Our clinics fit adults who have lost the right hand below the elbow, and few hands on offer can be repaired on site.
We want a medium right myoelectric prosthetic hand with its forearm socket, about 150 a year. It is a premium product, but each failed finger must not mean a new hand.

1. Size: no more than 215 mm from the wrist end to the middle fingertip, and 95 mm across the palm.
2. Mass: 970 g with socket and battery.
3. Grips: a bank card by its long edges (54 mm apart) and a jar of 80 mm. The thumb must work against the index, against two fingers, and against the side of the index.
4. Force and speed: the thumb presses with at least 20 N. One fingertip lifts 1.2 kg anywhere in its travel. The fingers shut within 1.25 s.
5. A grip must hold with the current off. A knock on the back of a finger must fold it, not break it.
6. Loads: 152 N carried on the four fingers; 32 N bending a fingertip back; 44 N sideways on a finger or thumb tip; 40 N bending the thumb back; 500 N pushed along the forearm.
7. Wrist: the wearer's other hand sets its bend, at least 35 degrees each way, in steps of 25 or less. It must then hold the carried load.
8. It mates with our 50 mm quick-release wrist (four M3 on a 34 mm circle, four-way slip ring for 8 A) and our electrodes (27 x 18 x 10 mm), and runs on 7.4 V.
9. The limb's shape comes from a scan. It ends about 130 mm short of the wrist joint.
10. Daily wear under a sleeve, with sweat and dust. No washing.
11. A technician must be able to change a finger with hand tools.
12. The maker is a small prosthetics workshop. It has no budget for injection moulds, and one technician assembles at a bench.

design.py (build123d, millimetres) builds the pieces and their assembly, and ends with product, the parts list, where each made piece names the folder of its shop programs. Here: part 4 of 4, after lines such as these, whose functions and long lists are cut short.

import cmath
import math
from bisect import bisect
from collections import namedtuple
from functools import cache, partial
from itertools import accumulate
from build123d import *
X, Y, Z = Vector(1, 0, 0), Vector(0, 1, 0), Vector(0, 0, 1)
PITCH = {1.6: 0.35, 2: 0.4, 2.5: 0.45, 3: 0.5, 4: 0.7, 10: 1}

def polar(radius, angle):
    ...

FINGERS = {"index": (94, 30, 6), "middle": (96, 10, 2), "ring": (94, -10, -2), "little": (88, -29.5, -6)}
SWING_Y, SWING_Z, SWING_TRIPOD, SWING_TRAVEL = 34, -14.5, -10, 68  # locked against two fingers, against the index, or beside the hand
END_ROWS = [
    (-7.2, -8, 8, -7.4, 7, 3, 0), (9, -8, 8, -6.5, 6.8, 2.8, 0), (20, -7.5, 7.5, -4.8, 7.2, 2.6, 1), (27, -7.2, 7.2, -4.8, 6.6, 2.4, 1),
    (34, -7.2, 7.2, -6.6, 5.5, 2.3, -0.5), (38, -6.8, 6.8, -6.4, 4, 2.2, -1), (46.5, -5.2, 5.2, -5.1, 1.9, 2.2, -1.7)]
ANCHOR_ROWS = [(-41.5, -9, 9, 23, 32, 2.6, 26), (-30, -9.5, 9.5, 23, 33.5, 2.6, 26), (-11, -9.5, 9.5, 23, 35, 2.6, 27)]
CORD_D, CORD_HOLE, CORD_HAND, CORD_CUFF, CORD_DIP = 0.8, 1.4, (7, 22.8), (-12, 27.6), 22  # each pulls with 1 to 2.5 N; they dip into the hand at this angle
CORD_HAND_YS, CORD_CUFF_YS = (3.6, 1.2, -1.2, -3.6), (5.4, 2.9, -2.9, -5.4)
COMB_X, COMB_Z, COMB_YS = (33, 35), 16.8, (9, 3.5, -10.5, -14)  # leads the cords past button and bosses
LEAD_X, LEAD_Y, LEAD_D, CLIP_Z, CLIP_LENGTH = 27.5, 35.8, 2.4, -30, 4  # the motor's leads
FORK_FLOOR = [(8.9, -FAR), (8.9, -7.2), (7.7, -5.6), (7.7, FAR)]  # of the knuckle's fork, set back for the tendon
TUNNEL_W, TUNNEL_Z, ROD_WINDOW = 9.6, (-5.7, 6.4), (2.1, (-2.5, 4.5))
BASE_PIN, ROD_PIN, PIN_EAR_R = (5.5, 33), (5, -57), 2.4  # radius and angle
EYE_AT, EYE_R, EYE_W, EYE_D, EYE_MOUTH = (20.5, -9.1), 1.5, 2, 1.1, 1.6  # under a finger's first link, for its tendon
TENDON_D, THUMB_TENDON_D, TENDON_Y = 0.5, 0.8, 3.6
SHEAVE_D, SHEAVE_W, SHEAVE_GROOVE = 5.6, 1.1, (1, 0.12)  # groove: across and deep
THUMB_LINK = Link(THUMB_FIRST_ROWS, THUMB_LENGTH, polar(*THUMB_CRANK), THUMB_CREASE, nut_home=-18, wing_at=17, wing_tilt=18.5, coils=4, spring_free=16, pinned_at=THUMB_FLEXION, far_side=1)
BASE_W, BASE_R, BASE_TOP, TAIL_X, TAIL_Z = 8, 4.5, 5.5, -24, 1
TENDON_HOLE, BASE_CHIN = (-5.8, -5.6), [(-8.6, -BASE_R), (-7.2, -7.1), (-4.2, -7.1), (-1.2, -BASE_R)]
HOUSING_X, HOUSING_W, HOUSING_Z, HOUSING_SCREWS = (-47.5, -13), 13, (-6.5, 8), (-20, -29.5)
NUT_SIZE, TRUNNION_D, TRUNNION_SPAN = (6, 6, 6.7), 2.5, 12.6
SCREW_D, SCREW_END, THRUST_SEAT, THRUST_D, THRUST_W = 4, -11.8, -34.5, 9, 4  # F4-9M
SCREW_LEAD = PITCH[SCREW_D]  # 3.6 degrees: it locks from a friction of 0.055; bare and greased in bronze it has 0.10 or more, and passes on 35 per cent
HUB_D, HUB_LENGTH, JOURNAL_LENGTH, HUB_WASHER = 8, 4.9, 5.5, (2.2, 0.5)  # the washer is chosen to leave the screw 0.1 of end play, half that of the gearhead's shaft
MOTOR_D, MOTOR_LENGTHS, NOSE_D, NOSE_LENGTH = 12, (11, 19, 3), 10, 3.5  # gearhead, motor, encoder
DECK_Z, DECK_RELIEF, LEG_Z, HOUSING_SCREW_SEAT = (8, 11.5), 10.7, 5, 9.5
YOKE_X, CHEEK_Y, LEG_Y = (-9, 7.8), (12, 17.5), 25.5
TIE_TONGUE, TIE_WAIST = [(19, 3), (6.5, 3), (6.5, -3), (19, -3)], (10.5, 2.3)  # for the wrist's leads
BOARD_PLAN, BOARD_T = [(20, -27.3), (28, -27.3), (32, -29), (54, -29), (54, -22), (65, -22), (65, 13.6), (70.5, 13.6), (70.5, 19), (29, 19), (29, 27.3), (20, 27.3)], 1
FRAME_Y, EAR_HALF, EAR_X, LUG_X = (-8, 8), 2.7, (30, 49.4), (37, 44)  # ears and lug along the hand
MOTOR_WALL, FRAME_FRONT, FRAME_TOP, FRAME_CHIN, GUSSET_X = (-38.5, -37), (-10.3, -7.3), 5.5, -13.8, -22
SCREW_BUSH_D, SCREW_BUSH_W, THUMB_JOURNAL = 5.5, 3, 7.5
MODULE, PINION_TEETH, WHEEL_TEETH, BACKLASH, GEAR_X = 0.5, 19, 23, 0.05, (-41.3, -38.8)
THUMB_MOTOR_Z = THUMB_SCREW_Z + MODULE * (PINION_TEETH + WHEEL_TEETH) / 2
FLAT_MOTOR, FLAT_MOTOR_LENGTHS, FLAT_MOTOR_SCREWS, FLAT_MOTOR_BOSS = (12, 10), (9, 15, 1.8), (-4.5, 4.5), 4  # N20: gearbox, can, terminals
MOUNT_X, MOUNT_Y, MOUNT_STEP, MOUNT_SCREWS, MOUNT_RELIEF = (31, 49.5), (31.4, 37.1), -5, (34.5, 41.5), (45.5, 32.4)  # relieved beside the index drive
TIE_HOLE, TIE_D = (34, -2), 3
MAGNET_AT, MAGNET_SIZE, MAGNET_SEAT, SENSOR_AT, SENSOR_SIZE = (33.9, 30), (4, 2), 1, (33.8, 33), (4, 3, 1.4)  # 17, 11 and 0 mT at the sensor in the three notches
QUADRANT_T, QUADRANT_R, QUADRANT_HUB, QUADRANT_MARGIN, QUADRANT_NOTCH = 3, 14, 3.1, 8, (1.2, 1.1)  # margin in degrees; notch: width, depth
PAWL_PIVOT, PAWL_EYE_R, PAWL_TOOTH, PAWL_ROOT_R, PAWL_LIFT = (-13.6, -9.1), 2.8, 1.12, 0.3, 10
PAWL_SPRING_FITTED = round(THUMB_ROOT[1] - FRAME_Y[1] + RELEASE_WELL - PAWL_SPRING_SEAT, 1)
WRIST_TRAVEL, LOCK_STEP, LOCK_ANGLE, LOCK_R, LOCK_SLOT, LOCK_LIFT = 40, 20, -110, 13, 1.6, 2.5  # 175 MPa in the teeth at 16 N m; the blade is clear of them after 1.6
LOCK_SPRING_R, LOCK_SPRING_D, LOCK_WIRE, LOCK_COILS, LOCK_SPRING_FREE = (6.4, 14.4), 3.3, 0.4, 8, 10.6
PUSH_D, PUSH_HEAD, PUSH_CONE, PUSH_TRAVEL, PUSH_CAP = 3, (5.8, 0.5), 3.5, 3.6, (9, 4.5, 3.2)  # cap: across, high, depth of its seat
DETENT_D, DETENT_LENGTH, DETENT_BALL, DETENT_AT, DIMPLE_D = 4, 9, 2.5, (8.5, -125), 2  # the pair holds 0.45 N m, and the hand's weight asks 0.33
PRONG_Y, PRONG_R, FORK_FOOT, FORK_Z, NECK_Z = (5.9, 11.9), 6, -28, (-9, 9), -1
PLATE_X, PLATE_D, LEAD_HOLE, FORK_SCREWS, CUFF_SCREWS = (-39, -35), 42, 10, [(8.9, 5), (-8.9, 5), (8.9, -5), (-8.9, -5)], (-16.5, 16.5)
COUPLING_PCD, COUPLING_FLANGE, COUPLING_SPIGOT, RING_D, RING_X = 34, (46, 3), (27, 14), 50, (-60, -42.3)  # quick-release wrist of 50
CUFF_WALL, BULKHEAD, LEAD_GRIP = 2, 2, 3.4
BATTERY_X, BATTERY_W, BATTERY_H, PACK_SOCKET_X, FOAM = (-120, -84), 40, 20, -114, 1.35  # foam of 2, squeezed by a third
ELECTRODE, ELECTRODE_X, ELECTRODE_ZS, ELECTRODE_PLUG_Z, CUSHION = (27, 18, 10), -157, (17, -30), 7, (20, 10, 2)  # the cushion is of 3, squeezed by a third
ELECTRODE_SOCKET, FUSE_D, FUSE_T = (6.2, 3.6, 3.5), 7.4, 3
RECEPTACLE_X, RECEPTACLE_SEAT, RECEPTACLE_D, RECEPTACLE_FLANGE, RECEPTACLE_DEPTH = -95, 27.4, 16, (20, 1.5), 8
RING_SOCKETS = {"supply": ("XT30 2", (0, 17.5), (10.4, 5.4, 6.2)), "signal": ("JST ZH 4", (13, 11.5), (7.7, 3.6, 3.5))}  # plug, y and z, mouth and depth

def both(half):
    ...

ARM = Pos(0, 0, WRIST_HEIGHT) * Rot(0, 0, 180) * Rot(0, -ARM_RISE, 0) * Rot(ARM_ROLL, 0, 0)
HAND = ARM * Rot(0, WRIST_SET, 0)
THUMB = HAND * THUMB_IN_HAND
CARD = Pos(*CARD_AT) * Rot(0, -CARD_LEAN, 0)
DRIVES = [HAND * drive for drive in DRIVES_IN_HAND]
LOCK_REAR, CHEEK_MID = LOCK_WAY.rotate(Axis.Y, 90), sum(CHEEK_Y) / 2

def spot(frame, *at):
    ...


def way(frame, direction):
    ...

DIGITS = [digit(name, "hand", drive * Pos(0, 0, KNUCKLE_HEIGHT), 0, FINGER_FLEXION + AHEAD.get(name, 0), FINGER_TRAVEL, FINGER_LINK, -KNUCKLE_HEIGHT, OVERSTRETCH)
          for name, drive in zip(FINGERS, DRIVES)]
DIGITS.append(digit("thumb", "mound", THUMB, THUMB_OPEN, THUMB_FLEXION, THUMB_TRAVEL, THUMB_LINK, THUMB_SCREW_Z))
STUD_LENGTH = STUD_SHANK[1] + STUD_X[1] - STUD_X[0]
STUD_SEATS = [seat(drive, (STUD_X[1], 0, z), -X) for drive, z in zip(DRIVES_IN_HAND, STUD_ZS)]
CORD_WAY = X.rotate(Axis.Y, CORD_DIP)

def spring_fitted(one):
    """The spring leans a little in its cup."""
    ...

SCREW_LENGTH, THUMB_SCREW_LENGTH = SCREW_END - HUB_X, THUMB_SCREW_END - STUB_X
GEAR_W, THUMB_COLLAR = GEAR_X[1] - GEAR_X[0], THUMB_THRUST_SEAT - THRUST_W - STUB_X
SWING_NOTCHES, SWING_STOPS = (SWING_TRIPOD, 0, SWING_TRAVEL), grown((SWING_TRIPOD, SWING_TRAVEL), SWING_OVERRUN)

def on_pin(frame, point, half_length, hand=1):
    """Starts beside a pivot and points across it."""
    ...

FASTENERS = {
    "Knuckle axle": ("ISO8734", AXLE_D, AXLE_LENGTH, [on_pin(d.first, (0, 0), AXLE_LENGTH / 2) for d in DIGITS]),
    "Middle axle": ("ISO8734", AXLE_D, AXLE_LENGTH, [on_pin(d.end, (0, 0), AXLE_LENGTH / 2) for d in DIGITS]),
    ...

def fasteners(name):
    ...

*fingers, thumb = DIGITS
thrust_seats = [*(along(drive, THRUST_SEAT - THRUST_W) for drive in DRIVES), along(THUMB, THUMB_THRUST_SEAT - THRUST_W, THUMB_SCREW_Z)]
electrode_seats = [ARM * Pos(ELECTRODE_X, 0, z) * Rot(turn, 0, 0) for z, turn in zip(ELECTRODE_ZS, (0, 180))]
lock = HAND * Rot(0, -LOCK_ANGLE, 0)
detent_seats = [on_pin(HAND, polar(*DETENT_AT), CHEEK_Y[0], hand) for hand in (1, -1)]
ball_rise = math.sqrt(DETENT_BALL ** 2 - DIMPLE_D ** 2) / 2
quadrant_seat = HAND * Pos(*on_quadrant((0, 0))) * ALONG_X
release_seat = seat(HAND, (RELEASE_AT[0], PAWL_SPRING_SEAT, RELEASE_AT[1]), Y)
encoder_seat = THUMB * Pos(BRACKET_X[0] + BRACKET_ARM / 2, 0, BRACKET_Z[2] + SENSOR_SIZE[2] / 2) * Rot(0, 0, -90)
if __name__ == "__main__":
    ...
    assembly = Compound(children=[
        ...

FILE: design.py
        *fasteners("Swing stop"),  # Swing stop
        *fasteners("Quadrant screw"),  # Quadrant screw
        *fasteners("Bracket screw"),  # Bracket screw
        *fasteners("Seam screw"),  # Seam screw
        *fasteners("Motor screw"),  # Motor screw
        *fasteners("Mound screw"),  # Mound screw
        *fasteners("Lock stop"),  # Lock stop
        *fasteners("Yoke screw"),  # Yoke screw
        *fasteners("Board screw"),  # Board screw
        *fasteners("Shell screw"),  # Shell screw
        *fasteners("Heel screw"),  # Heel screw
        *fasteners("Pivot screw"),  # Pivot screw
        *fasteners("Side screw"),  # Side screw
        *fasteners("Fork screw"),  # Fork screw
        *fasteners("Coupling screw"),  # Coupling screw
        *fasteners("Cuff screw"),  # Cuff screw
        *fasteners("Anchor screw"),  # Anchor screw
        *fasteners("Socket screw"),  # Socket screw
        *fasteners("Shell insert"),  # Shell insert
        *fasteners("Mound insert"),  # Mound insert
        *fasteners("Cuff insert"),  # Cuff insert
        *fasteners("Socket insert"),  # Socket insert
    ])

    # ======== Pieces ========

    def made(material, finish, *names, **words):
        return {name: {"folder": name.lower().replace(" ", "_"), "material": material, "finish": finish, **words} for name in names}

    def thread(male, d, start, end):
        return {"male": male, "d": d, "pitch": PITCH[d], "from": start, "to": end}

    def unit(title, finish, material="steel", **parts):
        return {name.replace("_", " "): {"bought": title, "finish": finish, "material": material, "grams": grams} for name, grams in parts.items()}

    def fastener(standard, d, length):
        if standard != "ISO8734":
            return {"bought": f"{standard} M{d}x{length}"}
        return {"bought": f"hardened dowel pin {d} m6 x {length}, stainless steel, ISO 8734", "material": "hardened stainless steel", "finish": "ground steel", "grams": round(0.0062 * d * d * length, 2)}

    LACQUER, ANODISED, ALUMINIUM = "#0b0b0c gloss paint", "#17171a anodised", "aluminium 7075-T6"
    pieces = {
        **made("PA12", LACQUER, "Back shell", "Palm shell", "Outer mound", "Inner mound", "End link", "Little end link", "Thumb end link", "Cuff", "Cord anchor", "Lock knob", "Push cap", "Swing release", "Outer socket"),
        **made("PA12", "dark grey plastic", "Inner socket"),
        **made("titanium Ti-6Al-4V", LACQUER, "First link", "Thumb first link"),
        **made("rubber NBR", "#1d1f20 rubber", "Tip pad", "Thumb pad", "Button"),
        **made("rubber NBR", "#77787a rubber", "Palm pad"),
        **made("rubber NBR", "#8a4f2e rubber", "Wrist gaiter"),
        **made(ALUMINIUM, ANODISED, "Chassis", "Drive housing", "Finger base", "Joint tongue", "Thumb frame", "Screw bracket", "Thumb mount", "Wrist yoke", "Wrist fork", "Wrist plate"),
        **made("stainless spring steel 301", "stainless steel", "Coupling rod", "Thumb rod", "Lock blade", "Swing pawl"),
        **made("stainless spring steel 301", "blackened steel", "Swing quadrant"),
        **made("stainless steel 304", "stainless steel", "Return spring", "Thumb spring", "Lock spring", "Pawl spring"),
        **made("stainless steel 303", "stainless steel", "Wrist axle", "Hollow axle", "Tendon sheave"),
        **made("stainless steel 303", "blackened steel", "Knuckle stud"),
        **made("stainless steel 303", "stainless steel", "Lead screw", threads=[thread(True, SCREW_D, (0, 0, HUB_LENGTH + JOURNAL_LENGTH), (0, 0, SCREW_LENGTH))]),
        **made("stainless steel 303", "stainless steel", "Thumb lead screw", threads=[thread(True, SCREW_D, (0, 0, THUMB_COLLAR + THUMB_JOURNAL), (0, 0, THUMB_SCREW_LENGTH))]),
        **made("phosphor bronze", "bronze", "Drive nut", threads=[thread(False, SCREW_D, X * NUT_SIZE[0] / 2, -X * NUT_SIZE[0] / 2)]),
        **made("brass C360", "brass", "Thumb pinion"),
        **made("phosphor bronze", "bronze", "Hub washer", "Push rod"),
        **made("FR4", "green", "Main board"),
        **unit("coreless DC gear motor 12 mm, 7.4 V, 2.4 A stall, planetary 19:1, 1010 rpm, 78 mN m at 1.4 A, Hall encoder", "nickel", Finger_motor=19, Finger_motor_shaft=0.17),
        **unit("micro metal gear motor N20 high power, 6 to 9 V, 75:1, 500 rpm at 7.4 V, 127 mN m at 1.6 A, ordered with a 7 mm shaft", "zinc steel", Thumb_motor=9, Thumb_motor_shaft=0.5),
        **unit("ferrite encoder ring magnet 3 x 7 x 2, 12 poles", "dark grey plastic", "ferrite", Encoder_ring=0.25),
        **unit("dual Hall latch, quadrature outputs, TO-94, 3.3 V, with leads", "black plastic", "plastic", Encoder_sensor=0.1),
        **unit("wrapped composite bush 4 x 5.5 x 3", "tin-plated steel", Front_screw_bush=0.25),
        **unit("thrust ball bearing F4-9M, 4 x 9 x 4", "bright steel", Thrust_race=0.8, Thrust_washer=0.4),
        **unit("flanged composite bush 3 x 4.5 x 4, flange 7", "tin-plated steel", Knuckle_bush=0.35, Rear_screw_bush=0.35),
        **unit("ball plunger M4 x 9, slot, stainless, heavy spring 12 to 22 N", "stainless steel", Detent_body=0.7, Detent_ball=0.06),
        **unit("quick-release prosthetic wrist 50 mm, ratchet brake 1.5 N m, 4-way coaxial slip ring 8 A", "stainless steel", Wrist_coupling=60, Socket_ring=55),
        **unit("lithium polymer battery 2S, 7.4 V, 1000 mAh, 10C, hard case, protection board (8 A) and thermistor", "blue plastic", "plastic", Battery=44),
        **unit("self-adhesive EPDM foam tape 30 x 2", "black rubber", "foam", Battery_foam=1),
        **unit("self-adhesive EPDM foam pad 30 x 16 x 4", "black rubber", "foam", Battery_cushion=0.3),
        **unit("self-adhesive medical foam tape 4 x 2", "grey rubber", "foam", Electrode_foam=0.1),
        **unit("self-adhesive silicone foam pad 20 x 10 x 3", "grey rubber", "foam", Electrode_cushion=0.15),
        **unit("resettable PTC fuse, radial leads, holds 0.05 A, trips at 0.1 A, 60 V", "yellow plastic", "plastic", Electrode_fuse=0.25),
        **unit("magnetic charging receptacle with on-off switch, 8.4 V, 8 A", "dark grey plastic", "plastic", Charging_receptacle=6),
        **unit("myoelectric electrode 27 x 18 x 10, 5 to 19 V, 90 to 450 Hz", "grey plastic", "plastic", Electrode=4.4),
        **unit("linear Hall sensor DRV5055A2, TO-92S, 3.3 V, 30 mV/mT, with leads", "black plastic", "plastic", Swing_sensor=0.1),
        **unit("wrapped composite bush 6 x 8 x 6", "tin-plated steel", Wrist_bush=0.9),
        **unit("slit rubber strain-relief bush 3.4 x 10 x 12", "black rubber", "rubber", Cable_bush=1),
        **unit("wrapped composite bush 3 x 4.5 x 3", "tin-plated steel", Joint_bush=0.2),
        "Swing magnet": {"bought": "MAGNET {}x{}".format(*MAGNET_SIZE)},
        "Card": {"bought": "bank card ISO/IEC 7810 ID-1", "finish": "#06208c plastic", "material": "PVC", "grams": 5, "prop": True},
        "Card chip": {"bought": "bank card ISO/IEC 7810 ID-1", "finish": "nickel", "material": "copper", "grams": 0.1, "prop": True},
        **{name: fastener(*sizes) for name, (*sizes, _) in FASTENERS.items()}}
    pieces["Finger motor"]["threads"] = [thread(True, NOSE_D, (0, 0, 0), (0, 0, NOSE_LENGTH))]
    pieces["Thumb motor"]["threads"] = [thread(False, 1.6, (x, 0, 0), (x, 0, -2.2)) for x in FLAT_MOTOR_SCREWS]
    pieces["Detent body"]["threads"] = [thread(True, DETENT_D, (0, 0, -DETENT_LENGTH), (0, 0, 0))]
    pieces["Motor screw"] = {"bought": "countersunk screw M1.6 x 3, ISO 7046", "material": "steel", "finish": "steel", "grams": 0.05, "threads": [thread(True, 1.6, (0, 0, -0.7), (0, 0, -3))]}
    for name in ("Knuckle axle", "Middle axle", "Crank pin", "Pivot screw", "Side screw", "Heel screw", "Anchor screw", "Mound screw", "Seam screw", "Socket screw"):
        pieces[name]["finish"] = "blackened steel"

    def every(*names):
        return [f"{name}-{k + 1}" for name in names for k in range(len(FASTENERS[name][3]))]

    def by_side(name):
        copies = every(name)
        return copies[:len(copies) // 2], copies[len(copies) // 2:]

    def one(*names):
        return [f"{name}-1" for name in names]

    def joint(name, kind, on, moves, frame, axis, at=(0, 0, 0), **words):
        return {"name": name, "type": kind, "on": on, "moves": moves, "at": spot(frame, *at), "axis": way(frame, axis), **words}

    def put(copies, frame=None, direction=None, travel=25, **words):
        step = {"put": [copies] if isinstance(copies, str) else copies, **words}
        return {**step, "from": way(frame, direction), "travel": travel} if direction else step

    def from_both_sides(copies, frame, travel=25):
        return [put(copy, frame, hand * Y, travel) for copy, hand in zip(copies, (1, -1))]

    def group(name, *steps):
        return {"group": name, "steps": list(steps)}

    # ======== Socket, wrist, palm and thumb swing ========

    studs = [f"Knuckle stud-{k + 1}" for k in range(len(FINGERS))]
    bodies = {
        "socket": one("Outer socket"),
        "wrist": [*one("Wrist coupling", "Wrist plate", "Wrist fork", "Cable bush", "Cuff", "Cord anchor", "Wrist gaiter", "Wrist bush"), "Wrist bush-2",
                  *every("Fork screw", "Coupling screw", "Cuff screw", "Anchor screw", "Cuff insert")],
        "hand": [*one("Chassis", "Wrist yoke", "Lock spring", "Main board", "Back shell", "Button", "Palm shell", "Palm pad", "Thumb mount", "Swing quadrant", "Lock pin", "Swing sensor"),
                 *one("Wrist axle", "Hollow axle", "Detent body"), "Detent body-2", *studs,
                 *every("Finger screw", "Housing screw", "Home pin", "Lock stop", "Mount screw", "Quadrant screw", "Yoke screw", "Board screw", "Shell screw", "Heel screw", "Pivot screw", "Side screw", "Shell insert")],
        "lock": one("Lock blade", "Lock knob"),
        "push button": one("Push rod", "Push cap"),
        **{f"detent ball {k}": [f"Detent ball-{k}"] for k in (1, 2)},
        "mound": [*one("Swing magnet", "Outer mound", "Inner mound", "Screw bracket", "Front screw bush", "Rear screw bush", "Encoder sensor"), "Lock pin-2", "Pawl spring-1",
                  *every("Swing shaft", "Swing stop", "Bracket screw", "Motor screw", "Mound screw", "Seam screw", "Mound insert")],
        "pawl": one("Swing pawl", "Swing release"),
        "thumb pinion": one("Thumb motor shaft", "Thumb pinion", "Encoder ring"),
        "card": one("Card", "Card chip")}
    joints = [
        joint("card", "slide", "socket", "card", CARD, -Y, range=[0, 90], loose=True),
        joint("wrist rotation", "hinge", "socket", "wrist", ARM, X, (RING_X[1] - 6, 0, 0), holds_by=one("Wrist coupling", "Socket ring")),  # a full turn releases the hand
        joint("wrist flexion", "hinge", "wrist", "hand", HAND, Y, range=both(WRIST_TRAVEL), after={"wrist release": PUSH_TRAVEL}, holds_by=one("Lock blade", "Wrist fork")),
        joint("wrist lock", "slide", "hand", "lock", lock, X, (LOCK_SPRING_R[1], 0, 0), range=[0, LOCK_LIFT]),
        joint("wrist release", "slide", "hand", "push button", HAND, Y, (0, -CHEEK_Y[1], 0), range=[0, PUSH_TRAVEL]),
        *(joint(f"detent {k}", "slide", "hand", f"detent ball {k}", place, -Z, range=[0, DETENT_BALL / 2 - ball_rise + CHEEK_Y[0] - PRONG_Y[1]]) for k, place in enumerate(detent_seats, 1)),
        joint("thumb swing", "hinge", "hand", "mound", HAND, X, (sum(LUG_X) / 2, SWING_Y, SWING_Z), range=SWING_STOPS,
              after={"swing lock": PAWL_LIFT}, holds_by=one("Swing pawl", "Swing quadrant")),
        joint("swing lock", "hinge", "mound", "pawl", quadrant_seat, Z, (*PAWL_PIVOT, QUADRANT_T / 2), range=[0, PAWL_LIFT]),
        joint("thumb motor", "hinge", "mound", "thumb pinion", THUMB, X, (MOTOR_WALL[1], 0, THUMB_MOTOR_Z))]
    # The inserts are knurled and set with heat. Threads in metal, the motors' noses too, take threadlocker; lead screws, gears, sheaves and link pins are greased
    joins = [
        *([copy, "Outer socket-1", "glue"] for copy in one("Socket ring", "Charging receptacle")),
        *([f"Electrode foam-{k}", other, "glue"] for k in (1, 2) for other in (f"Electrode-{k}", "Inner socket-1")),
        *([f"Electrode cushion-{k}", f"Electrode-{k}", "glue"] for k in (1, 2)), [*one("Electrode fuse", "Charging receptacle"), "glue"],
        *([f"Wrist bush-{k}", "Wrist fork-1", "press"] for k in (1, 2)),
        *([axle, "Wrist yoke-1", "press"] for axle in one("Wrist axle", "Hollow axle")),
        *([copy, f"{host}-1", "press"] for name, host in (("Shell", "Back shell"), ("Mound", "Outer mound"), ("Cuff", "Cuff"), ("Socket", "Inner socket")) for copy in every(f"{name} insert")),
        *([*one(*pair), "glue"] for pair in (("Wrist gaiter", "Cuff"), ("Button", "Back shell"), ("Palm pad", "Palm shell"), ("Swing sensor", "Thumb mount"), ("Swing magnet", "Thumb frame"),
                                             ("Push cap", "Push rod"), ("Swing release", "Swing pawl"), ("Encoder ring", "Thumb motor shaft"), ("Encoder sensor", "Screw bracket"))),
        *([stud, "Back shell-1", "glue"] for stud in studs),
        *([pin, host, "glue"] for pin, host in zip(every("Lock pin"), one("Thumb mount", "Thumb frame"))), [*one("Swing stop", "Thumb frame"), "glue"],
        [*one("Front screw bush", "Thumb frame"), "press"], [*one("Rear screw bush", "Screw bracket"), "press"],
        *([pin, f"Finger base-{k}", "glue"] for k, pin in enumerate(every("Home pin"), 1)),
        *([pin, "Wrist yoke-1", "glue"] for pin in every("Lock stop")), [*one("Lock knob", "Lock blade"), "glue"], [*one("Battery foam", "Battery"), "glue"], [*one("Battery cushion", "Battery foam"), "glue"],
        [*one("Cable bush", "Wrist fork"), "press"], [*one("Thumb pinion", "Thumb motor shaft"), "glue"]]
    couples = [{"follows": "thumb motor", "drive": "thumb screw", "ratio": -WHEEL_TEETH / PINION_TEETH, "between": one("Thumb pinion", "Thumb lead screw")}]
    springs = [{"copy": "Lock spring-1", "from": ["lock", spot(lock, LOCK_SPRING_R[0], 0, 0)], "to": ["hand", spot(lock, LOCK_SPRING_R[1], 0, 0)]},
               {"copy": "Pawl spring-1", "from": ["pawl", release_seat.position], "to": ["mound", spot(release_seat, 0, 0, PAWL_SPRING_FITTED)]}]
    loops, drives, digit_steps = [], [], {}

    # ======== Digits ========

    for k, d in enumerate(DIGITS, 1):
        def own(piece):
            return f"{piece}-{k}"

        def pair(piece):
            return [f"{piece}-{2 * k - 1}", f"{piece}-{2 * k}"]

        name, tongue = d.name, own("Joint tongue")
        if d is thumb:
            base, first, end, pad, rod, spring, lead_screw, motor, shaft = (f"Thumb {piece}-1" for piece in (
                "frame", "first link", "end link", "pad", "rod", "spring", "lead screw", "motor", "motor shaft"))
            turning, sheaves, pins = [], [], every("Crank pin")
            rating = dict(rated=1, peak=3.1, speed=35)  # the nut pulls 410 N, the pad presses with 25 to 31 N
        else:
            base, first, end, pad, rod, spring, lead_screw, motor, shaft = map(own, (
                "Finger base", "First link", "End link", "Tip pad", "Coupling rod", "Return spring", "Lead screw", "Finger motor", "Finger motor shaft"))
            end = "Little end link-1" if name == "little" else end
            turning, sheaves, pins = [shaft, own("Hub set screw")], pair("Tendon sheave"), []
            rating = dict(rated=0.85, peak=1.75, speed=80)
            bodies["hand"] += [own("Drive housing"), own("Hub washer")]
        pins += map(own, ("Knuckle axle", "Middle axle"))
        bodies[d.carrier] += [base, motor, own("Thrust race"), own("Base pin"), *pair("Knuckle bush")]
        bodies |= {
            f"{name} first": [first, spring, *pins],
            f"{name} end": [end, tongue, pad, own("Rod pin"), *pair("Joint bush")],
            f"{name} rod": [rod],
            f"{name} nut": [own("Drive nut"), *sheaves],
            f"{name} screw": [lead_screw, own("Thrust washer"), *turning]}
        joints += [
            joint(f"{name} knuckle", "hinge", d.carrier, f"{name} first", d.root, Y, range=[-d.flexion, d.travel - d.flexion]),
            joint(f"{name} middle", "hinge", f"{name} first", f"{name} end", d.end, Y),
            joint(f"{name} rod", "hinge", d.carrier, f"{name} rod", d.rod, Y),
            joint(f"{name} nut", "slide", d.carrier, f"{name} nut", d.nut, X),
            joint(f"{name} screw", "hinge", d.carrier, f"{name} screw", thrust_seats[k - 1], Z, (0, 0, THRUST_W))]
        loops += [{"between": [f"{name} rod", f"{name} end"], "at": on_pin(d.end, polar(*ROD_PIN), 0).position, "axis": way(d.root, Y)}]
        couples[:0] = [{"follows": f"{name} nut", "drive": f"{name} knuckle", "ratio": -d.stroke / d.travel, "cable": True},
                       {"follows": f"{name} screw", "drive": f"{name} nut", "ratio": -360 / SCREW_LEAD, "between": [lead_screw, own("Drive nut")]}]
        springs.append({"copy": spring, "from": [f"{name} rod", d.spring.position], "to": [f"{name} first", spot(d.spring, spring_fitted(d), 0, 0)]})
        drives.append({"joint": f"{name} knuckle", "by": [motor, shaft], **rating})
        joins += [[pad, end, "glue"], [tongue, end, "glue"], [own("Base pin"), base, "press"],
                  *([pin, first, "press"] for pin in pins),
                  *([bush, tongue, "press"] for bush in pair("Joint bush")),
                  *([bush, base, "press"] for bush in pair("Knuckle bush"))]
        digit_steps[name] = [  # with the knuckle pinned, bending the end link brings the rod's eye to the base's ear
            *from_both_sides(pair("Knuckle bush"), d.root),
            group(f"{name} end", put(tongue), *from_both_sides(pair("Joint bush"), d.root), put(rod, d.rod, -X), put(own("Rod pin"), d.root, Y), put(end, d.end, X), put(pad, d.end, X, 40)),
            group(f"{name} links", put(first), put(spring, d.first, X, 30),
                  put(f"@{name} end", d.first, X, 40, turn={"at": d.end.position, "axis": way(d.root, -Y), "angle": 6}), put(own("Middle axle"), d.root, Y)),
            put(f"@{name} links", d.first, X, 40), put(own("Knuckle axle"), d.root, Y), put(own("Base pin"), d.root, d.link.far_side * Y)]

    # ======== Order of assembly ========

    def finger_module(k, d, drive):
        return [
            group(f"{d.name} finger", put(f"Finger base-{k}"), put(f"Home pin-{k}", drive, Z), *digit_steps[d.name]),
            group(f"{d.name} drive", put(f"Drive housing-{k}"), put([f"Thrust race-{k}", f"Thrust washer-{k}"], drive, -X),
                  group(f"{d.name} nut", put(f"Drive nut-{k}"), *from_both_sides(bodies[f"{d.name} nut"][1:], drive)), put(f"@{d.name} nut", drive, X),  # with the tendon laid round its sheaves
                  group(f"{d.name} motor", put([f"Finger motor-{k}", f"Finger motor shaft-{k}"]), put(f"Hub washer-{k}", drive, X), put(f"Lead screw-{k}", drive, X), put(f"Hub set screw-{k}", drive, Y)),
                  put(f"@{d.name} motor", drive, -X, 45),
                  put(f"@{d.name} finger", drive, X, 40)),
            put(f"@{d.name} drive", drive, X, 100), put([f"Finger screw-{k}", f"Housing screw-{k}"], HAND, Z)]

    order = [
        group("hand", put("Chassis-1"),
              *(step for k, (d, drive) in enumerate(zip(fingers, DRIVES), 1) for step in finger_module(k, d, drive)),
              group("thumb", put("Thumb frame-1"), put("Front screw bush-1", THUMB, -X), put(["Thrust race-5", "Thrust washer-5"], THUMB, -X),
                    put("Drive nut-5", THUMB, Y),  # with a loop of tendon on each trunnion
                    put(one("Thumb motor", "Thumb motor shaft"), THUMB, Z), put(every("Motor screw"), THUMB, -X),
                    put("Thumb lead screw-1", THUMB, -X, 35), put("Thumb pinion-1", THUMB, -X), put("Encoder ring-1", THUMB, -X),
                    group("bracket", put("Screw bracket-1"), put("Rear screw bush-1", THUMB, X), put("Encoder sensor-1", THUMB, Z)),
                    put("@bracket", path=[way(THUMB, -4.1 * X), way(THUMB, 20 * Y)]), put(every("Bracket screw"), THUMB, Y),
                    *digit_steps["thumb"], put("Crank pin-1", THUMB, Y), put("Swing magnet-1", HAND, Z),
                    group("mount", put("Thumb mount-1"), put("Swing sensor-1", HAND, -Z), put("Lock pin-1", HAND, X), put("Swing quadrant-1", HAND, X), put("Quadrant screw-1", HAND, X)),
                    put("@mount", HAND, Z), put(["Swing shaft-1", "Lock pin-2", "Swing stop-1"], HAND, X),
                    group("pawl", put("Swing pawl-1"), put("Swing release-1", HAND, -X)), put("@pawl", HAND, X), put("Pawl spring-1", in_place="threaded"),  # squeezed between its two wells
                    group("outer mound", put("Outer mound-1"), put(every("Mound insert"), HAND, -Y)), put("@outer mound", HAND, Y),
                    put("Inner mound-1", HAND, -Y), put(every("Mound screw", "Seam screw"), HAND, -Y)),
              group("wrist", put("Wrist fork-1"), put("Cable bush-1", ARM, -X), *from_both_sides(["Wrist bush-1", "Wrist bush-2"], ARM),
                    group("cuff", put("Cuff-1"), put(every("Cuff insert"), ARM, Z), put("Wrist gaiter-1", ARM, X, 35)), put("@cuff", ARM, -X, 45),
                    put("Wrist plate-1", ARM, -X), put(every("Fork screw"), ARM, -X), put(every("Cuff screw"), ARM, X, 45),
                    put("Wrist coupling-1", ARM, -X), put(every("Coupling screw"), ARM, -X),
                    group("push button", put("Hollow axle-1"), put("Push rod-1", HAND, Y, 35), put("Push cap-1", HAND, -Y)),
                    put("Wrist yoke-1", HAND, X, 30), *from_both_sides(["Wrist axle-1", "@push button"], HAND),
                    *from_both_sides([[f"Detent body-{k}", f"Detent ball-{k}"] for k in (1, 2)], HAND, 12),
                    group("lock", put("Lock blade-1"), put("Lock knob-1", lock, X), put("Lock spring-1", in_place="threaded")),  # squeezed, and slipped over the tab
                    put("@lock", lock, X), put(every("Lock stop"), HAND, LOCK_REAR, 8)),
              put("@wrist", HAND, -X, 30), put(every("Yoke screw"), HAND, Z),
              put("Main board-1", HAND, Z), put(every("Board screw"), HAND, Z),
              put("Palm shell-1", path=[way(HAND, -22 * Z), way(HAND, -1.5 * X), way(HAND, -40 * Z)]), put(every("Heel screw"), HAND, -Z),
              put("@thumb", HAND, -Z, 50), put(every("Mount screw"), HAND, Z),
              group("back", put("Back shell-1"), put(every("Shell insert"), HAND, -Z), put("Button-1", HAND, Z), *(put(stud, drive, X, 15) for stud, drive in zip(studs, DRIVES))),
              put("@back", HAND, Z, 50),
              put("Pivot screw-1", HAND, Y), put("Side screw-1", HAND, -Y),
              put(every("Shell screw"), HAND, -Z, 70), put("Palm pad-1", HAND, -Z, 15),
              put("Cord anchor-1", ARM, Z), put(every("Anchor screw"), ARM, Z)),
        put("Outer socket-1"), group("receptacle", put("Charging receptacle-1"), put("Electrode fuse-1", ARM, -Z)), put("@receptacle", ARM, Z),
        group("pack", put("Battery-1"), put("Battery foam-1", in_place="wound"), put("Battery cushion-1", ARM, -X)), put("@pack", ARM, -X, 150),
        group("liner", put("Inner socket-1"), *from_both_sides(by_side("Socket insert"), ARM),
              *(step for k, out in ((1, Z), (2, -Z)) for step in (
                  group(f"electrode {k}", put(f"Electrode-{k}"), put(f"Electrode foam-{k}", in_place="wound"), put(f"Electrode cushion-{k}", ARM, out)), put(f"@electrode {k}", ARM, out)))),
        put("@liner", ARM, -X, 100), *from_both_sides(by_side("Socket screw"), ARM),
        put("Socket ring-1", ARM, X), put("@hand", ARM, X, 30), put(one("Card", "Card chip"), CARD, -Y, 40)]

    # ======== Tendons and cords ========

    def line(d, finish, *points):
        """Straight from each (body, point) to the next."""
        return [{"d": d, "finish": finish, "through": [[on, at, (end[1] - start[1]).normalized()] for on, at in (start, end)]} for start, end in zip(points, points[1:])]

    def finger_tendon(d, hand):
        """One half of a loop that is spliced through the hole in the finger's base and the eye of its first link."""
        radius, y = (SHEAVE_D + TENDON_D) / 2 - SHEAVE_GROOVE[1], hand * TENDON_Y
        start, eye = spot(d.root, TENDON_HOLE[0], hand * (BASE_W + TENDON_D) / 2, TENDON_HOLE[1]), spot(d.first, EYE_AT[0], hand * EYE_W / 2, EYE_AT[1])
        over, behind, under = (spot(d.nut, x, y, z) for x, z in ((0, radius), (-radius, 0), (0, -radius)))
        back, out = (over - start).normalized(), (eye - under).normalized()
        nut = f"{d.name} nut"
        return {"d": TENDON_D, "finish": LINE, "through": [["hand", start, back], [nut, over, back], [nut, behind, way(d.nut, -Z)], [nut, under, out], [f"{d.name} first", eye, out]]}

    def finger_cord(d, cuff_y, hand_y, comb_y, stud):
        """From the anchor across the wrist, along the back shell's roof and through the stud, to its knot in the first link."""
        mouth = Vector(CORD_HAND[0], hand_y, CORD_HAND[1])
        in_hand = [mouth, mouth + CORD_WAY * 12, (sum(COMB_X) / 2, comb_y, COMB_Z), spot(stud, 0, 0, STUD_LENGTH), stud.position]
        sag = (Vector(in_hand[2]) * 2 + in_hand[3]) / 3
        in_hand.insert(3, (sag.X, sag.Y, COMB_Z - CORD_D))
        points = [("wrist", spot(ARM, x, cuff_y, CORD_CUFF[1])) for x in (ANCHOR_ROWS[0][0], CORD_CUFF[0])] + [("hand", spot(HAND, *at)) for at in in_hand]
        points.append((f"{d.name} first", spot(d.first, FORK_FLOOR[-1][0], 0, TUNNEL_Z[1] - CORD_D)))
        ways = [(b[1] - a[1]).normalized() for a, b in zip(points, points[1:])]
        ways[2] = ways[1]
        return {"d": CORD_D, "finish": "#b9b92c rubber", "through": [[on, at, out] for (on, at), out in zip(points, [*ways, ways[-1]])]}

    LINE = "#c9c592 plastic"
    cables = [*(finger_tendon(d, hand) for d in fingers for hand in (1, -1)),
              *(run for y in both(TENDON_Y) for run in line(THUMB_TENDON_D, LINE, ("thumb nut", spot(thumb.nut, 0, y, 0)), ("thumb first", on_pin(thumb.first, THUMB_LINK.tendon_at, y).position))),
              *map(finger_cord, fingers, CORD_CUFF_YS, CORD_HAND_YS, COMB_YS, STUD_SEATS)]

    # ======== Wiring ========

    def terminal(on, by, frame, at, out, row=Y, **words):
        return {"on": on, "by": by, "at": spot(frame, *at), "out": way(frame, out), "row": way(frame, row), **words}

    def on_board(reference, **words):
        return {"board": "Main board-1", "ref": reference, **words}

    def hold(frame, at, direction, **words):
        return {"at": spot(frame, *at), "along": way(frame, direction), **words}

    def fine_wires(start, end, rows, first_pin=1):
        return [[net, f"{start}.{first_pin + k}", f"{end}.{1 + k}", f"AWG{28 if amps > 0.5 else 30} PTFE {colour}", amps] for k, (net, colour, amps) in enumerate(rows)]

    def motor_leads(name, doubled=1):
        net, amps = name.upper(), 0.7 / doubled
        return [*[(f"{net}_M1", "red", amps)] * doubled, *[(f"{net}_M2", "white", amps)] * doubled,
                ("+3V3", "blue", 0.01), ("GND", "black", 0.01), (f"{net}_A", "yellow", 0.001), (f"{net}_B", "green", 0.001)]

    MOTOR_REAR, PLUG_Z = HOUSING_X[0] - sum(MOTOR_LENGTHS), DECK_Z[1] + BOARD_T + 1.5
    MOTOR_RUNS = {"index": (29, [(10.3, 25, 2.7), (10, 28.3, 8), (11, 27.3, 14), (14, 23.5, 15)]), "middle": (23, []), "ring": (23, []),
                  "little": (30, [(5, -24.5, 3.6), (6.5, -27.4, 7), (10, -27.2, 12.8), (13, -23.5, 15)])}  # the outer two go round the chassis' legs
    THUMB_TERMINALS = (MOTOR_WALL[1] + sum(FLAT_MOTOR_LENGTHS) - FLAT_MOTOR_LENGTHS[2] / 2, 0, THUMB_MOTOR_Z + FLAT_MOTOR[1] / 2 - 0.5)
    HINGE_RUN = [(26.5, 35.3, -16.5), (26, 33, -11.5), (26, 29.8, -8), (28.5, 31.5, -5)]  # close to the swing's axis, then round the rim of the swung mound
    TERMINAL_Z, FUSE_Z = (RECEPTACLE_SEAT - RECEPTACLE_DEPTH + z for z in (1.5, -FUSE_T / 2))
    ELECTRODE_SLACK = [[(-119, 25, 9), (-125, 28, -4), (-128, 22, 12), (-126, 0, 17), (-124, -22, 12), (-112, -20, 17), (-112, -8, 24), (-130, 0, 24)],
                       [(-119, 27, 4), (-117, 25, -18), (-98, 16, -22), (-92, 0, -26), (-108, -12, -28), (-128, 0, -36)]]  # lets the liner out until its plugs are clear of the mouth
    PACK_SLACK = [(-108, 15), (-130, 13), (-133, -11), (-112, -14), (-108, -5)]  # lets the pack be plugged at the socket's mouth
    SIGNALS = [("EMG_OPEN", "yellow"), ("EMG_CLOSE", "green")]
    thumb_leads = [(net, "black", amps) for net, _, amps in motor_leads("thumb", doubled=2)]  # black, as they show at the hinge
    # The wires list their steady current; a grip draws twice as much for under a second. The bridges chop, so that five stalled motors take 5.8 A from the pack.
    harnesses = [
        *({"name": f"{name.title()} motor", "after": "Board screw-1",
           "ends": {"board": on_board(f"J{k + 1}", keyed="each lead reaches only its own socket", amps=1.5, mm2=0.09),
                    "motor": terminal(f"Finger motor-{k}", "lead", drive, (MOTOR_REAR, 0, 3), -X, pitch=0.8)},
           "runs": [["motor", MOTOR_RUNS[name][0], *(spot(HAND, *at) for at in MOTOR_RUNS[name][1]), "board"]],
           "wires": fine_wires("board", "motor", motor_leads(name))} for k, (name, drive) in enumerate(zip(FINGERS, DRIVES), 1)),
        {"name": "Wrist", "after": "Board screw-1",
         "ends": {"board": on_board("J1", amps=3, mm2=0.22), "coupling": terminal("Wrist coupling-1", "lead", ARM, (PLATE_X[0], 0, 0), X, pitch=0.4)},
         "holds": {"bush": hold(ARM, (FORK_FOOT - 1, 0, 0), X, by="Cable bush-1"), "tie": hold(HAND, (TIE_WAIST[0], 0, DECK_Z[1] + LEAD_GRIP / 2 + 0.1), X, tie="Chassis-1")},
         "runs": [["coupling", 11, "bush"], {"via": ["bush", 55, spot(HAND, -12, 0, 2), spot(HAND, -2, 0, 10), "tie"], "cover": "braid"}, ["tie", 8, "board"]],
         "wires": [*([net, f"board.{k}", f"coupling.{k}", f"AWG24 PTFE {colour}", 1.8] for k, (net, colour) in enumerate([("GND", "black")] * 2 + [("VBAT", "red")] * 2, 1)),
                   *([net, f"board.{k}", f"coupling.{k}", f"AWG30 PTFE {colour}", 0.001] for k, (net, colour) in enumerate(SIGNALS, 5))]},
        {"name": "Thumb", "after": "@pawl",
         "ends": {"board": on_board("J6", after="Mount screw-1"), "motor": terminal("Thumb motor-1", "lead", THUMB, THUMB_TERMINALS, 2 * Z - X - Y, pitch=0.75),
                  "encoder": terminal("Encoder sensor-1", "lead", encoder_seat, (SENSOR_SIZE[0] / 2, 0, 0), X, pitch=0.75),
                  "sensor": terminal("Swing sensor-1", "lead", HAND, (SENSOR_AT[0] - SENSOR_SIZE[0] / 2, SENSOR_AT[1], MOUNT_STEP - SENSOR_SIZE[2] / 2), -X, pitch=0.8)},
         "holds": {"clip": hold(HAND, (LEAD_X, LEAD_Y, CLIP_Z), Z, by="Outer mound-1", after="@outer mound"),
                   "tie": hold(HAND, (MOUNT_X[0] - 1.6, SWING_Y - 1, TIE_HOLE[1] + 0.5), 3 * Z + Y, tie="Thumb mount-1")},
         "runs": [["motor", 24, spot(HAND, 33, 33, -41), "clip", 34, *(spot(HAND, *at) for at in HINGE_RUN), "tie"],
                  {"via": ["tie", 30, spot(HAND, 33, 28, PLUG_Z), "board"], "cover": "braid"},
                  {"via": ["encoder", 29, spot(HAND, 17.5, 33.5, -24), spot(HAND, 22, 34, -33), spot(HAND, 26, 34.5, -35), "clip"], "cover": "braid"},
                  ["sensor", 38, spot(HAND, 26, 31, -1), spot(HAND, 29, 28, PLUG_Z), "board"]],
         "wires": [*fine_wires("board", "motor", thumb_leads[:4]), *fine_wires("board", "encoder", thumb_leads[4:], first_pin=5),
                   *fine_wires("board", "sensor", [("+3V3", "blue", 0.001), ("GND", "black", 0.001), ("SWING", "violet", 0.001)], first_pin=9)]},
        {"name": "Battery", "after": "@receptacle",
         "ends": {"pack": terminal("Battery-1", RING_SOCKETS["supply"][0], ARM, (PACK_SOCKET_X, 0, BATTERY_H / 2), Z, keyed="the pack has sockets, the ring has pins"),
                  "switch": terminal("Charging receptacle-1", "lead", ARM, (RECEPTACLE_X, RECEPTACLE_D / 2, TERMINAL_Z), Y, X, pitch=2.5)},
         "runs": [["switch", 125, *(spot(ARM, x, y, 22) for x, y in PACK_SLACK), "pack"]],
         "wires": [["PACK", "pack.1", "switch.1", "AWG20 silicone red", 3.6], ["GND", "pack.2", "switch.2", "AWG20 silicone black", 3.6]]},
        {"name": "Supply", "after": "@receptacle",
         "ends": {"switch": terminal("Charging receptacle-1", "lead", ARM, (RECEPTACLE_X + RECEPTACLE_D / 2, 0, TERMINAL_Z), X, pitch=2.5),
                  "ring": terminal("Socket ring-1", RING_SOCKETS["supply"][0], ARM, (RING_X[0], *RING_SOCKETS["supply"][1]), -X)},
         "runs": [["switch", 75, spot(ARM, -78, -12, 19), spot(ARM, -92, -14, 15), spot(ARM, -84, -2, 13), "ring"]],
         "wires": [["VBAT", "switch.1", "ring.1", "AWG20 silicone red", 3.6], ["GND", "switch.2", "ring.2", "AWG20 silicone black", 3.6]]},
        {"name": "Fuse feed", "after": "Electrode fuse-1",
         "ends": {"switch": terminal("Charging receptacle-1", "lead", ARM, (RECEPTACLE_X - RECEPTACLE_D / 2 + 2, 0, RECEPTACLE_SEAT - RECEPTACLE_DEPTH), -Z),
                  "fuse": terminal("Electrode fuse-1", "solder", ARM, (RECEPTACLE_X, -FUSE_D / 2, FUSE_Z), -Y, X)},
         "runs": [["switch", 30, spot(ARM, RECEPTACLE_X - 6, -8, 14), "fuse"]],
         "wires": [["VBAT", "switch.1", "fuse.1", "AWG20 silicone red", 0.002]]},
        {"name": "Electrodes", "after": "@receptacle",
         "ends": {"fuse": terminal("Electrode fuse-1", "solder", ARM, (RECEPTACLE_X, FUSE_D / 2, FUSE_Z), Y, X),
                  "ring": terminal("Socket ring-1", RING_SOCKETS["signal"][0], ARM, (RING_X[0], *RING_SOCKETS["signal"][1]), -X),
                  **{f"electrode {k}": terminal(f"Electrode-{k}", "JST ZH 3", frame, (ELECTRODE[0] / 2, 0, ELECTRODE_PLUG_Z), X, keyed="by the colour of the signal wire")
                     for k, frame in enumerate(electrode_seats, 1)}},
         "holds": {"branch": hold(ARM, (-108, 22, BATTERY_H / 2 + FOAM + 2.7), X)},
         "runs": [["fuse", 27, spot(ARM, -97, 17, 15), "branch"], ["ring", 90, spot(ARM, -72, 12, 15), spot(ARM, -76, -6, 23), spot(ARM, -84, 8, 23), spot(ARM, -92, 19, 16), "branch"],
                  *({"via": ["branch", 135, *(spot(ARM, *at) for at in slack), f"electrode {k}"], "cover": "twisted"} for k, slack in enumerate(ELECTRODE_SLACK, 1))],
         "wires": [[net, start, f"electrode {k}.{pin}", f"AWG30 PTFE {colour}", 0.001] for k, (signal, shade) in enumerate(SIGNALS, 1)
                   for pin, (net, start, colour) in enumerate([("VEMG", "fuse.1", "red"), ("GND", f"ring.{2 * k - 1}", "black"), (signal, f"ring.{2 * k}", shade)], 1)]}]

    def grip(thumb_angle, *finger_angles):
        """Knuckle angles, counted from the open hand."""
        return {f"{d.name} knuckle": angle - d.flexion for d, angle in zip(DIGITS, (*finger_angles, thumb_angle))}

    product = {
        "name": "Bionic prosthetic hand",
        "yearly": 150,
        "pieces": pieces, "bodies": bodies, "joins": joins, "joints": joints, "loops": loops, "couples": couples, "springs": springs, "drives": drives,
        "stops": [*({"joint": "thumb swing", "at": angle, "between": one("Swing stop", "Swing quadrant")} for angle in SWING_STOPS),
                  {"joint": "swing lock", "at": 0, "between": one("Swing pawl", "Swing quadrant")},
                  {"joint": "swing lock", "at": PAWL_LIFT, "between": one("Swing release", "Thumb frame")},
                  *({"joint": "wrist lock", "at": lift, "between": one("Lock blade", "Lock stop")} for lift in (0, LOCK_LIFT)),
                  *({"joint": "wrist release", "at": at, "between": one(piece, "Hollow axle")} for at, piece in ((0, "Push rod"), (PUSH_TRAVEL, "Push cap")))],
        "followers": [{"joint": "wrist lock", "between": one("Lock blade", "Push rod"), "toward": -1},
                      *({"joint": f"detent {k}", "between": [f"Detent ball-{k}", "Wrist fork-1"], "toward": -1} for k in (1, 2))],
        "bends": [one("Wrist gaiter", piece) for piece in ("Palm shell", "Lock knob")],
        "tools": [{"on": "Tip pad-1", "at": spot(fingers[0].end, *END_ROWS[5][:1], 0, END_ROWS[5][3]), "payload_kg": 1.2}],
        "harnesses": harnesses,
        # VBAT, 7.4 V, 7.5 A for an instant: pack (cuts out at 8 A), XT30, the receptacle's switch (which cuts everything), the wrist's slip ring, J1 on two pins a pole, fuse F1 of 7 A; then VM.
        # +3V3, 0.15 A: regulator U2 on VM, for controller, radio, encoders, swing sensor, beeper and vibrator.
        # Finger motors with encoders: a MOSFET bridge each (Q1 to Q24), J2 to J5. The controller limits each to 1.4 A by its shunt; the DF52 contacts bear 1.5 A with AWG28.
        # Thumb motor with encoder, and the swing sensor: the bridge Q25 to Q30, 1.6 A, J6 on two pins a pole. The sensor is read by the ADC, at a level for each notch.
        # Electrodes: VEMG, through a resettable fuse of 0.1 A at the switch; read through the slip ring and J1. The screws lock themselves, so there are no brakes.
        # The digits open on 0.2 A and find their home at the open stop.
        "cables": cables,
        "order": order,
        "show": [{"move": {"card": 90}, "seconds": 0.6},
                 {"move": {**grip(0, 0, 0, 0, 0), "swing lock": PAWL_LIFT}, "seconds": 0.6},
                 {"move": {"thumb swing": SWING_TRIPOD}, "seconds": 0.3},
                 {"move": {"swing lock": 0}, "seconds": 0.15},
                 {"move": grip(31, 45, 42, 87, 89), "seconds": 0.8},
                 {"move": {**grip(0, 0, 0, 0, 0), "swing lock": PAWL_LIFT}, "seconds": 0.7},
                 {"move": {"thumb swing": SWING_TRAVEL, "wrist rotation": 60}, "seconds": 0.7},
                 {"move": {**grip(0, 84, 87, 87, 89), "swing lock": 0}, "seconds": 1},
                 {"move": grip(35, 58, 76, 85, 89), "seconds": 0.8},
                 {"move": {**grip(5, 10, 10, 10, 10), "swing lock": PAWL_LIFT, "wrist release": PUSH_TRAVEL}, "seconds": 0.9},
                 {"move": {"thumb swing": 0, "wrist rotation": 0, "wrist flexion": -WRIST_TRAVEL}, "seconds": 0.8},
                 {"move": {"wrist flexion": 0, "swing lock": 0}, "seconds": 0.6},
                 {"move": {"wrist release": 0, "card": 0}, "seconds": 0.5},
                 {"move": {f"{d.name} knuckle": 0 for d in DIGITS}, "seconds": 0.6}],
        "stands": False, "mounted": one("Outer socket"),
        "carries": [{"on": [f"First link-{k}" for k in range(1, 5)], "newtons": 152}],
        "spec": {"grams": 970, "volts": 7.4,
                 "loads": [{"on": "End link-2", "newtons": 32, "way": way(fingers[1].end, Z)}, {"on": "End link-1", "newtons": 44, "way": way(fingers[0].end, -Y)},
                           {"on": "Thumb end link-1", "newtons": 40, "way": way(thumb.end, Z)}, {"on": "Chassis-1", "newtons": 500, "way": way(HAND, -X)}]}}
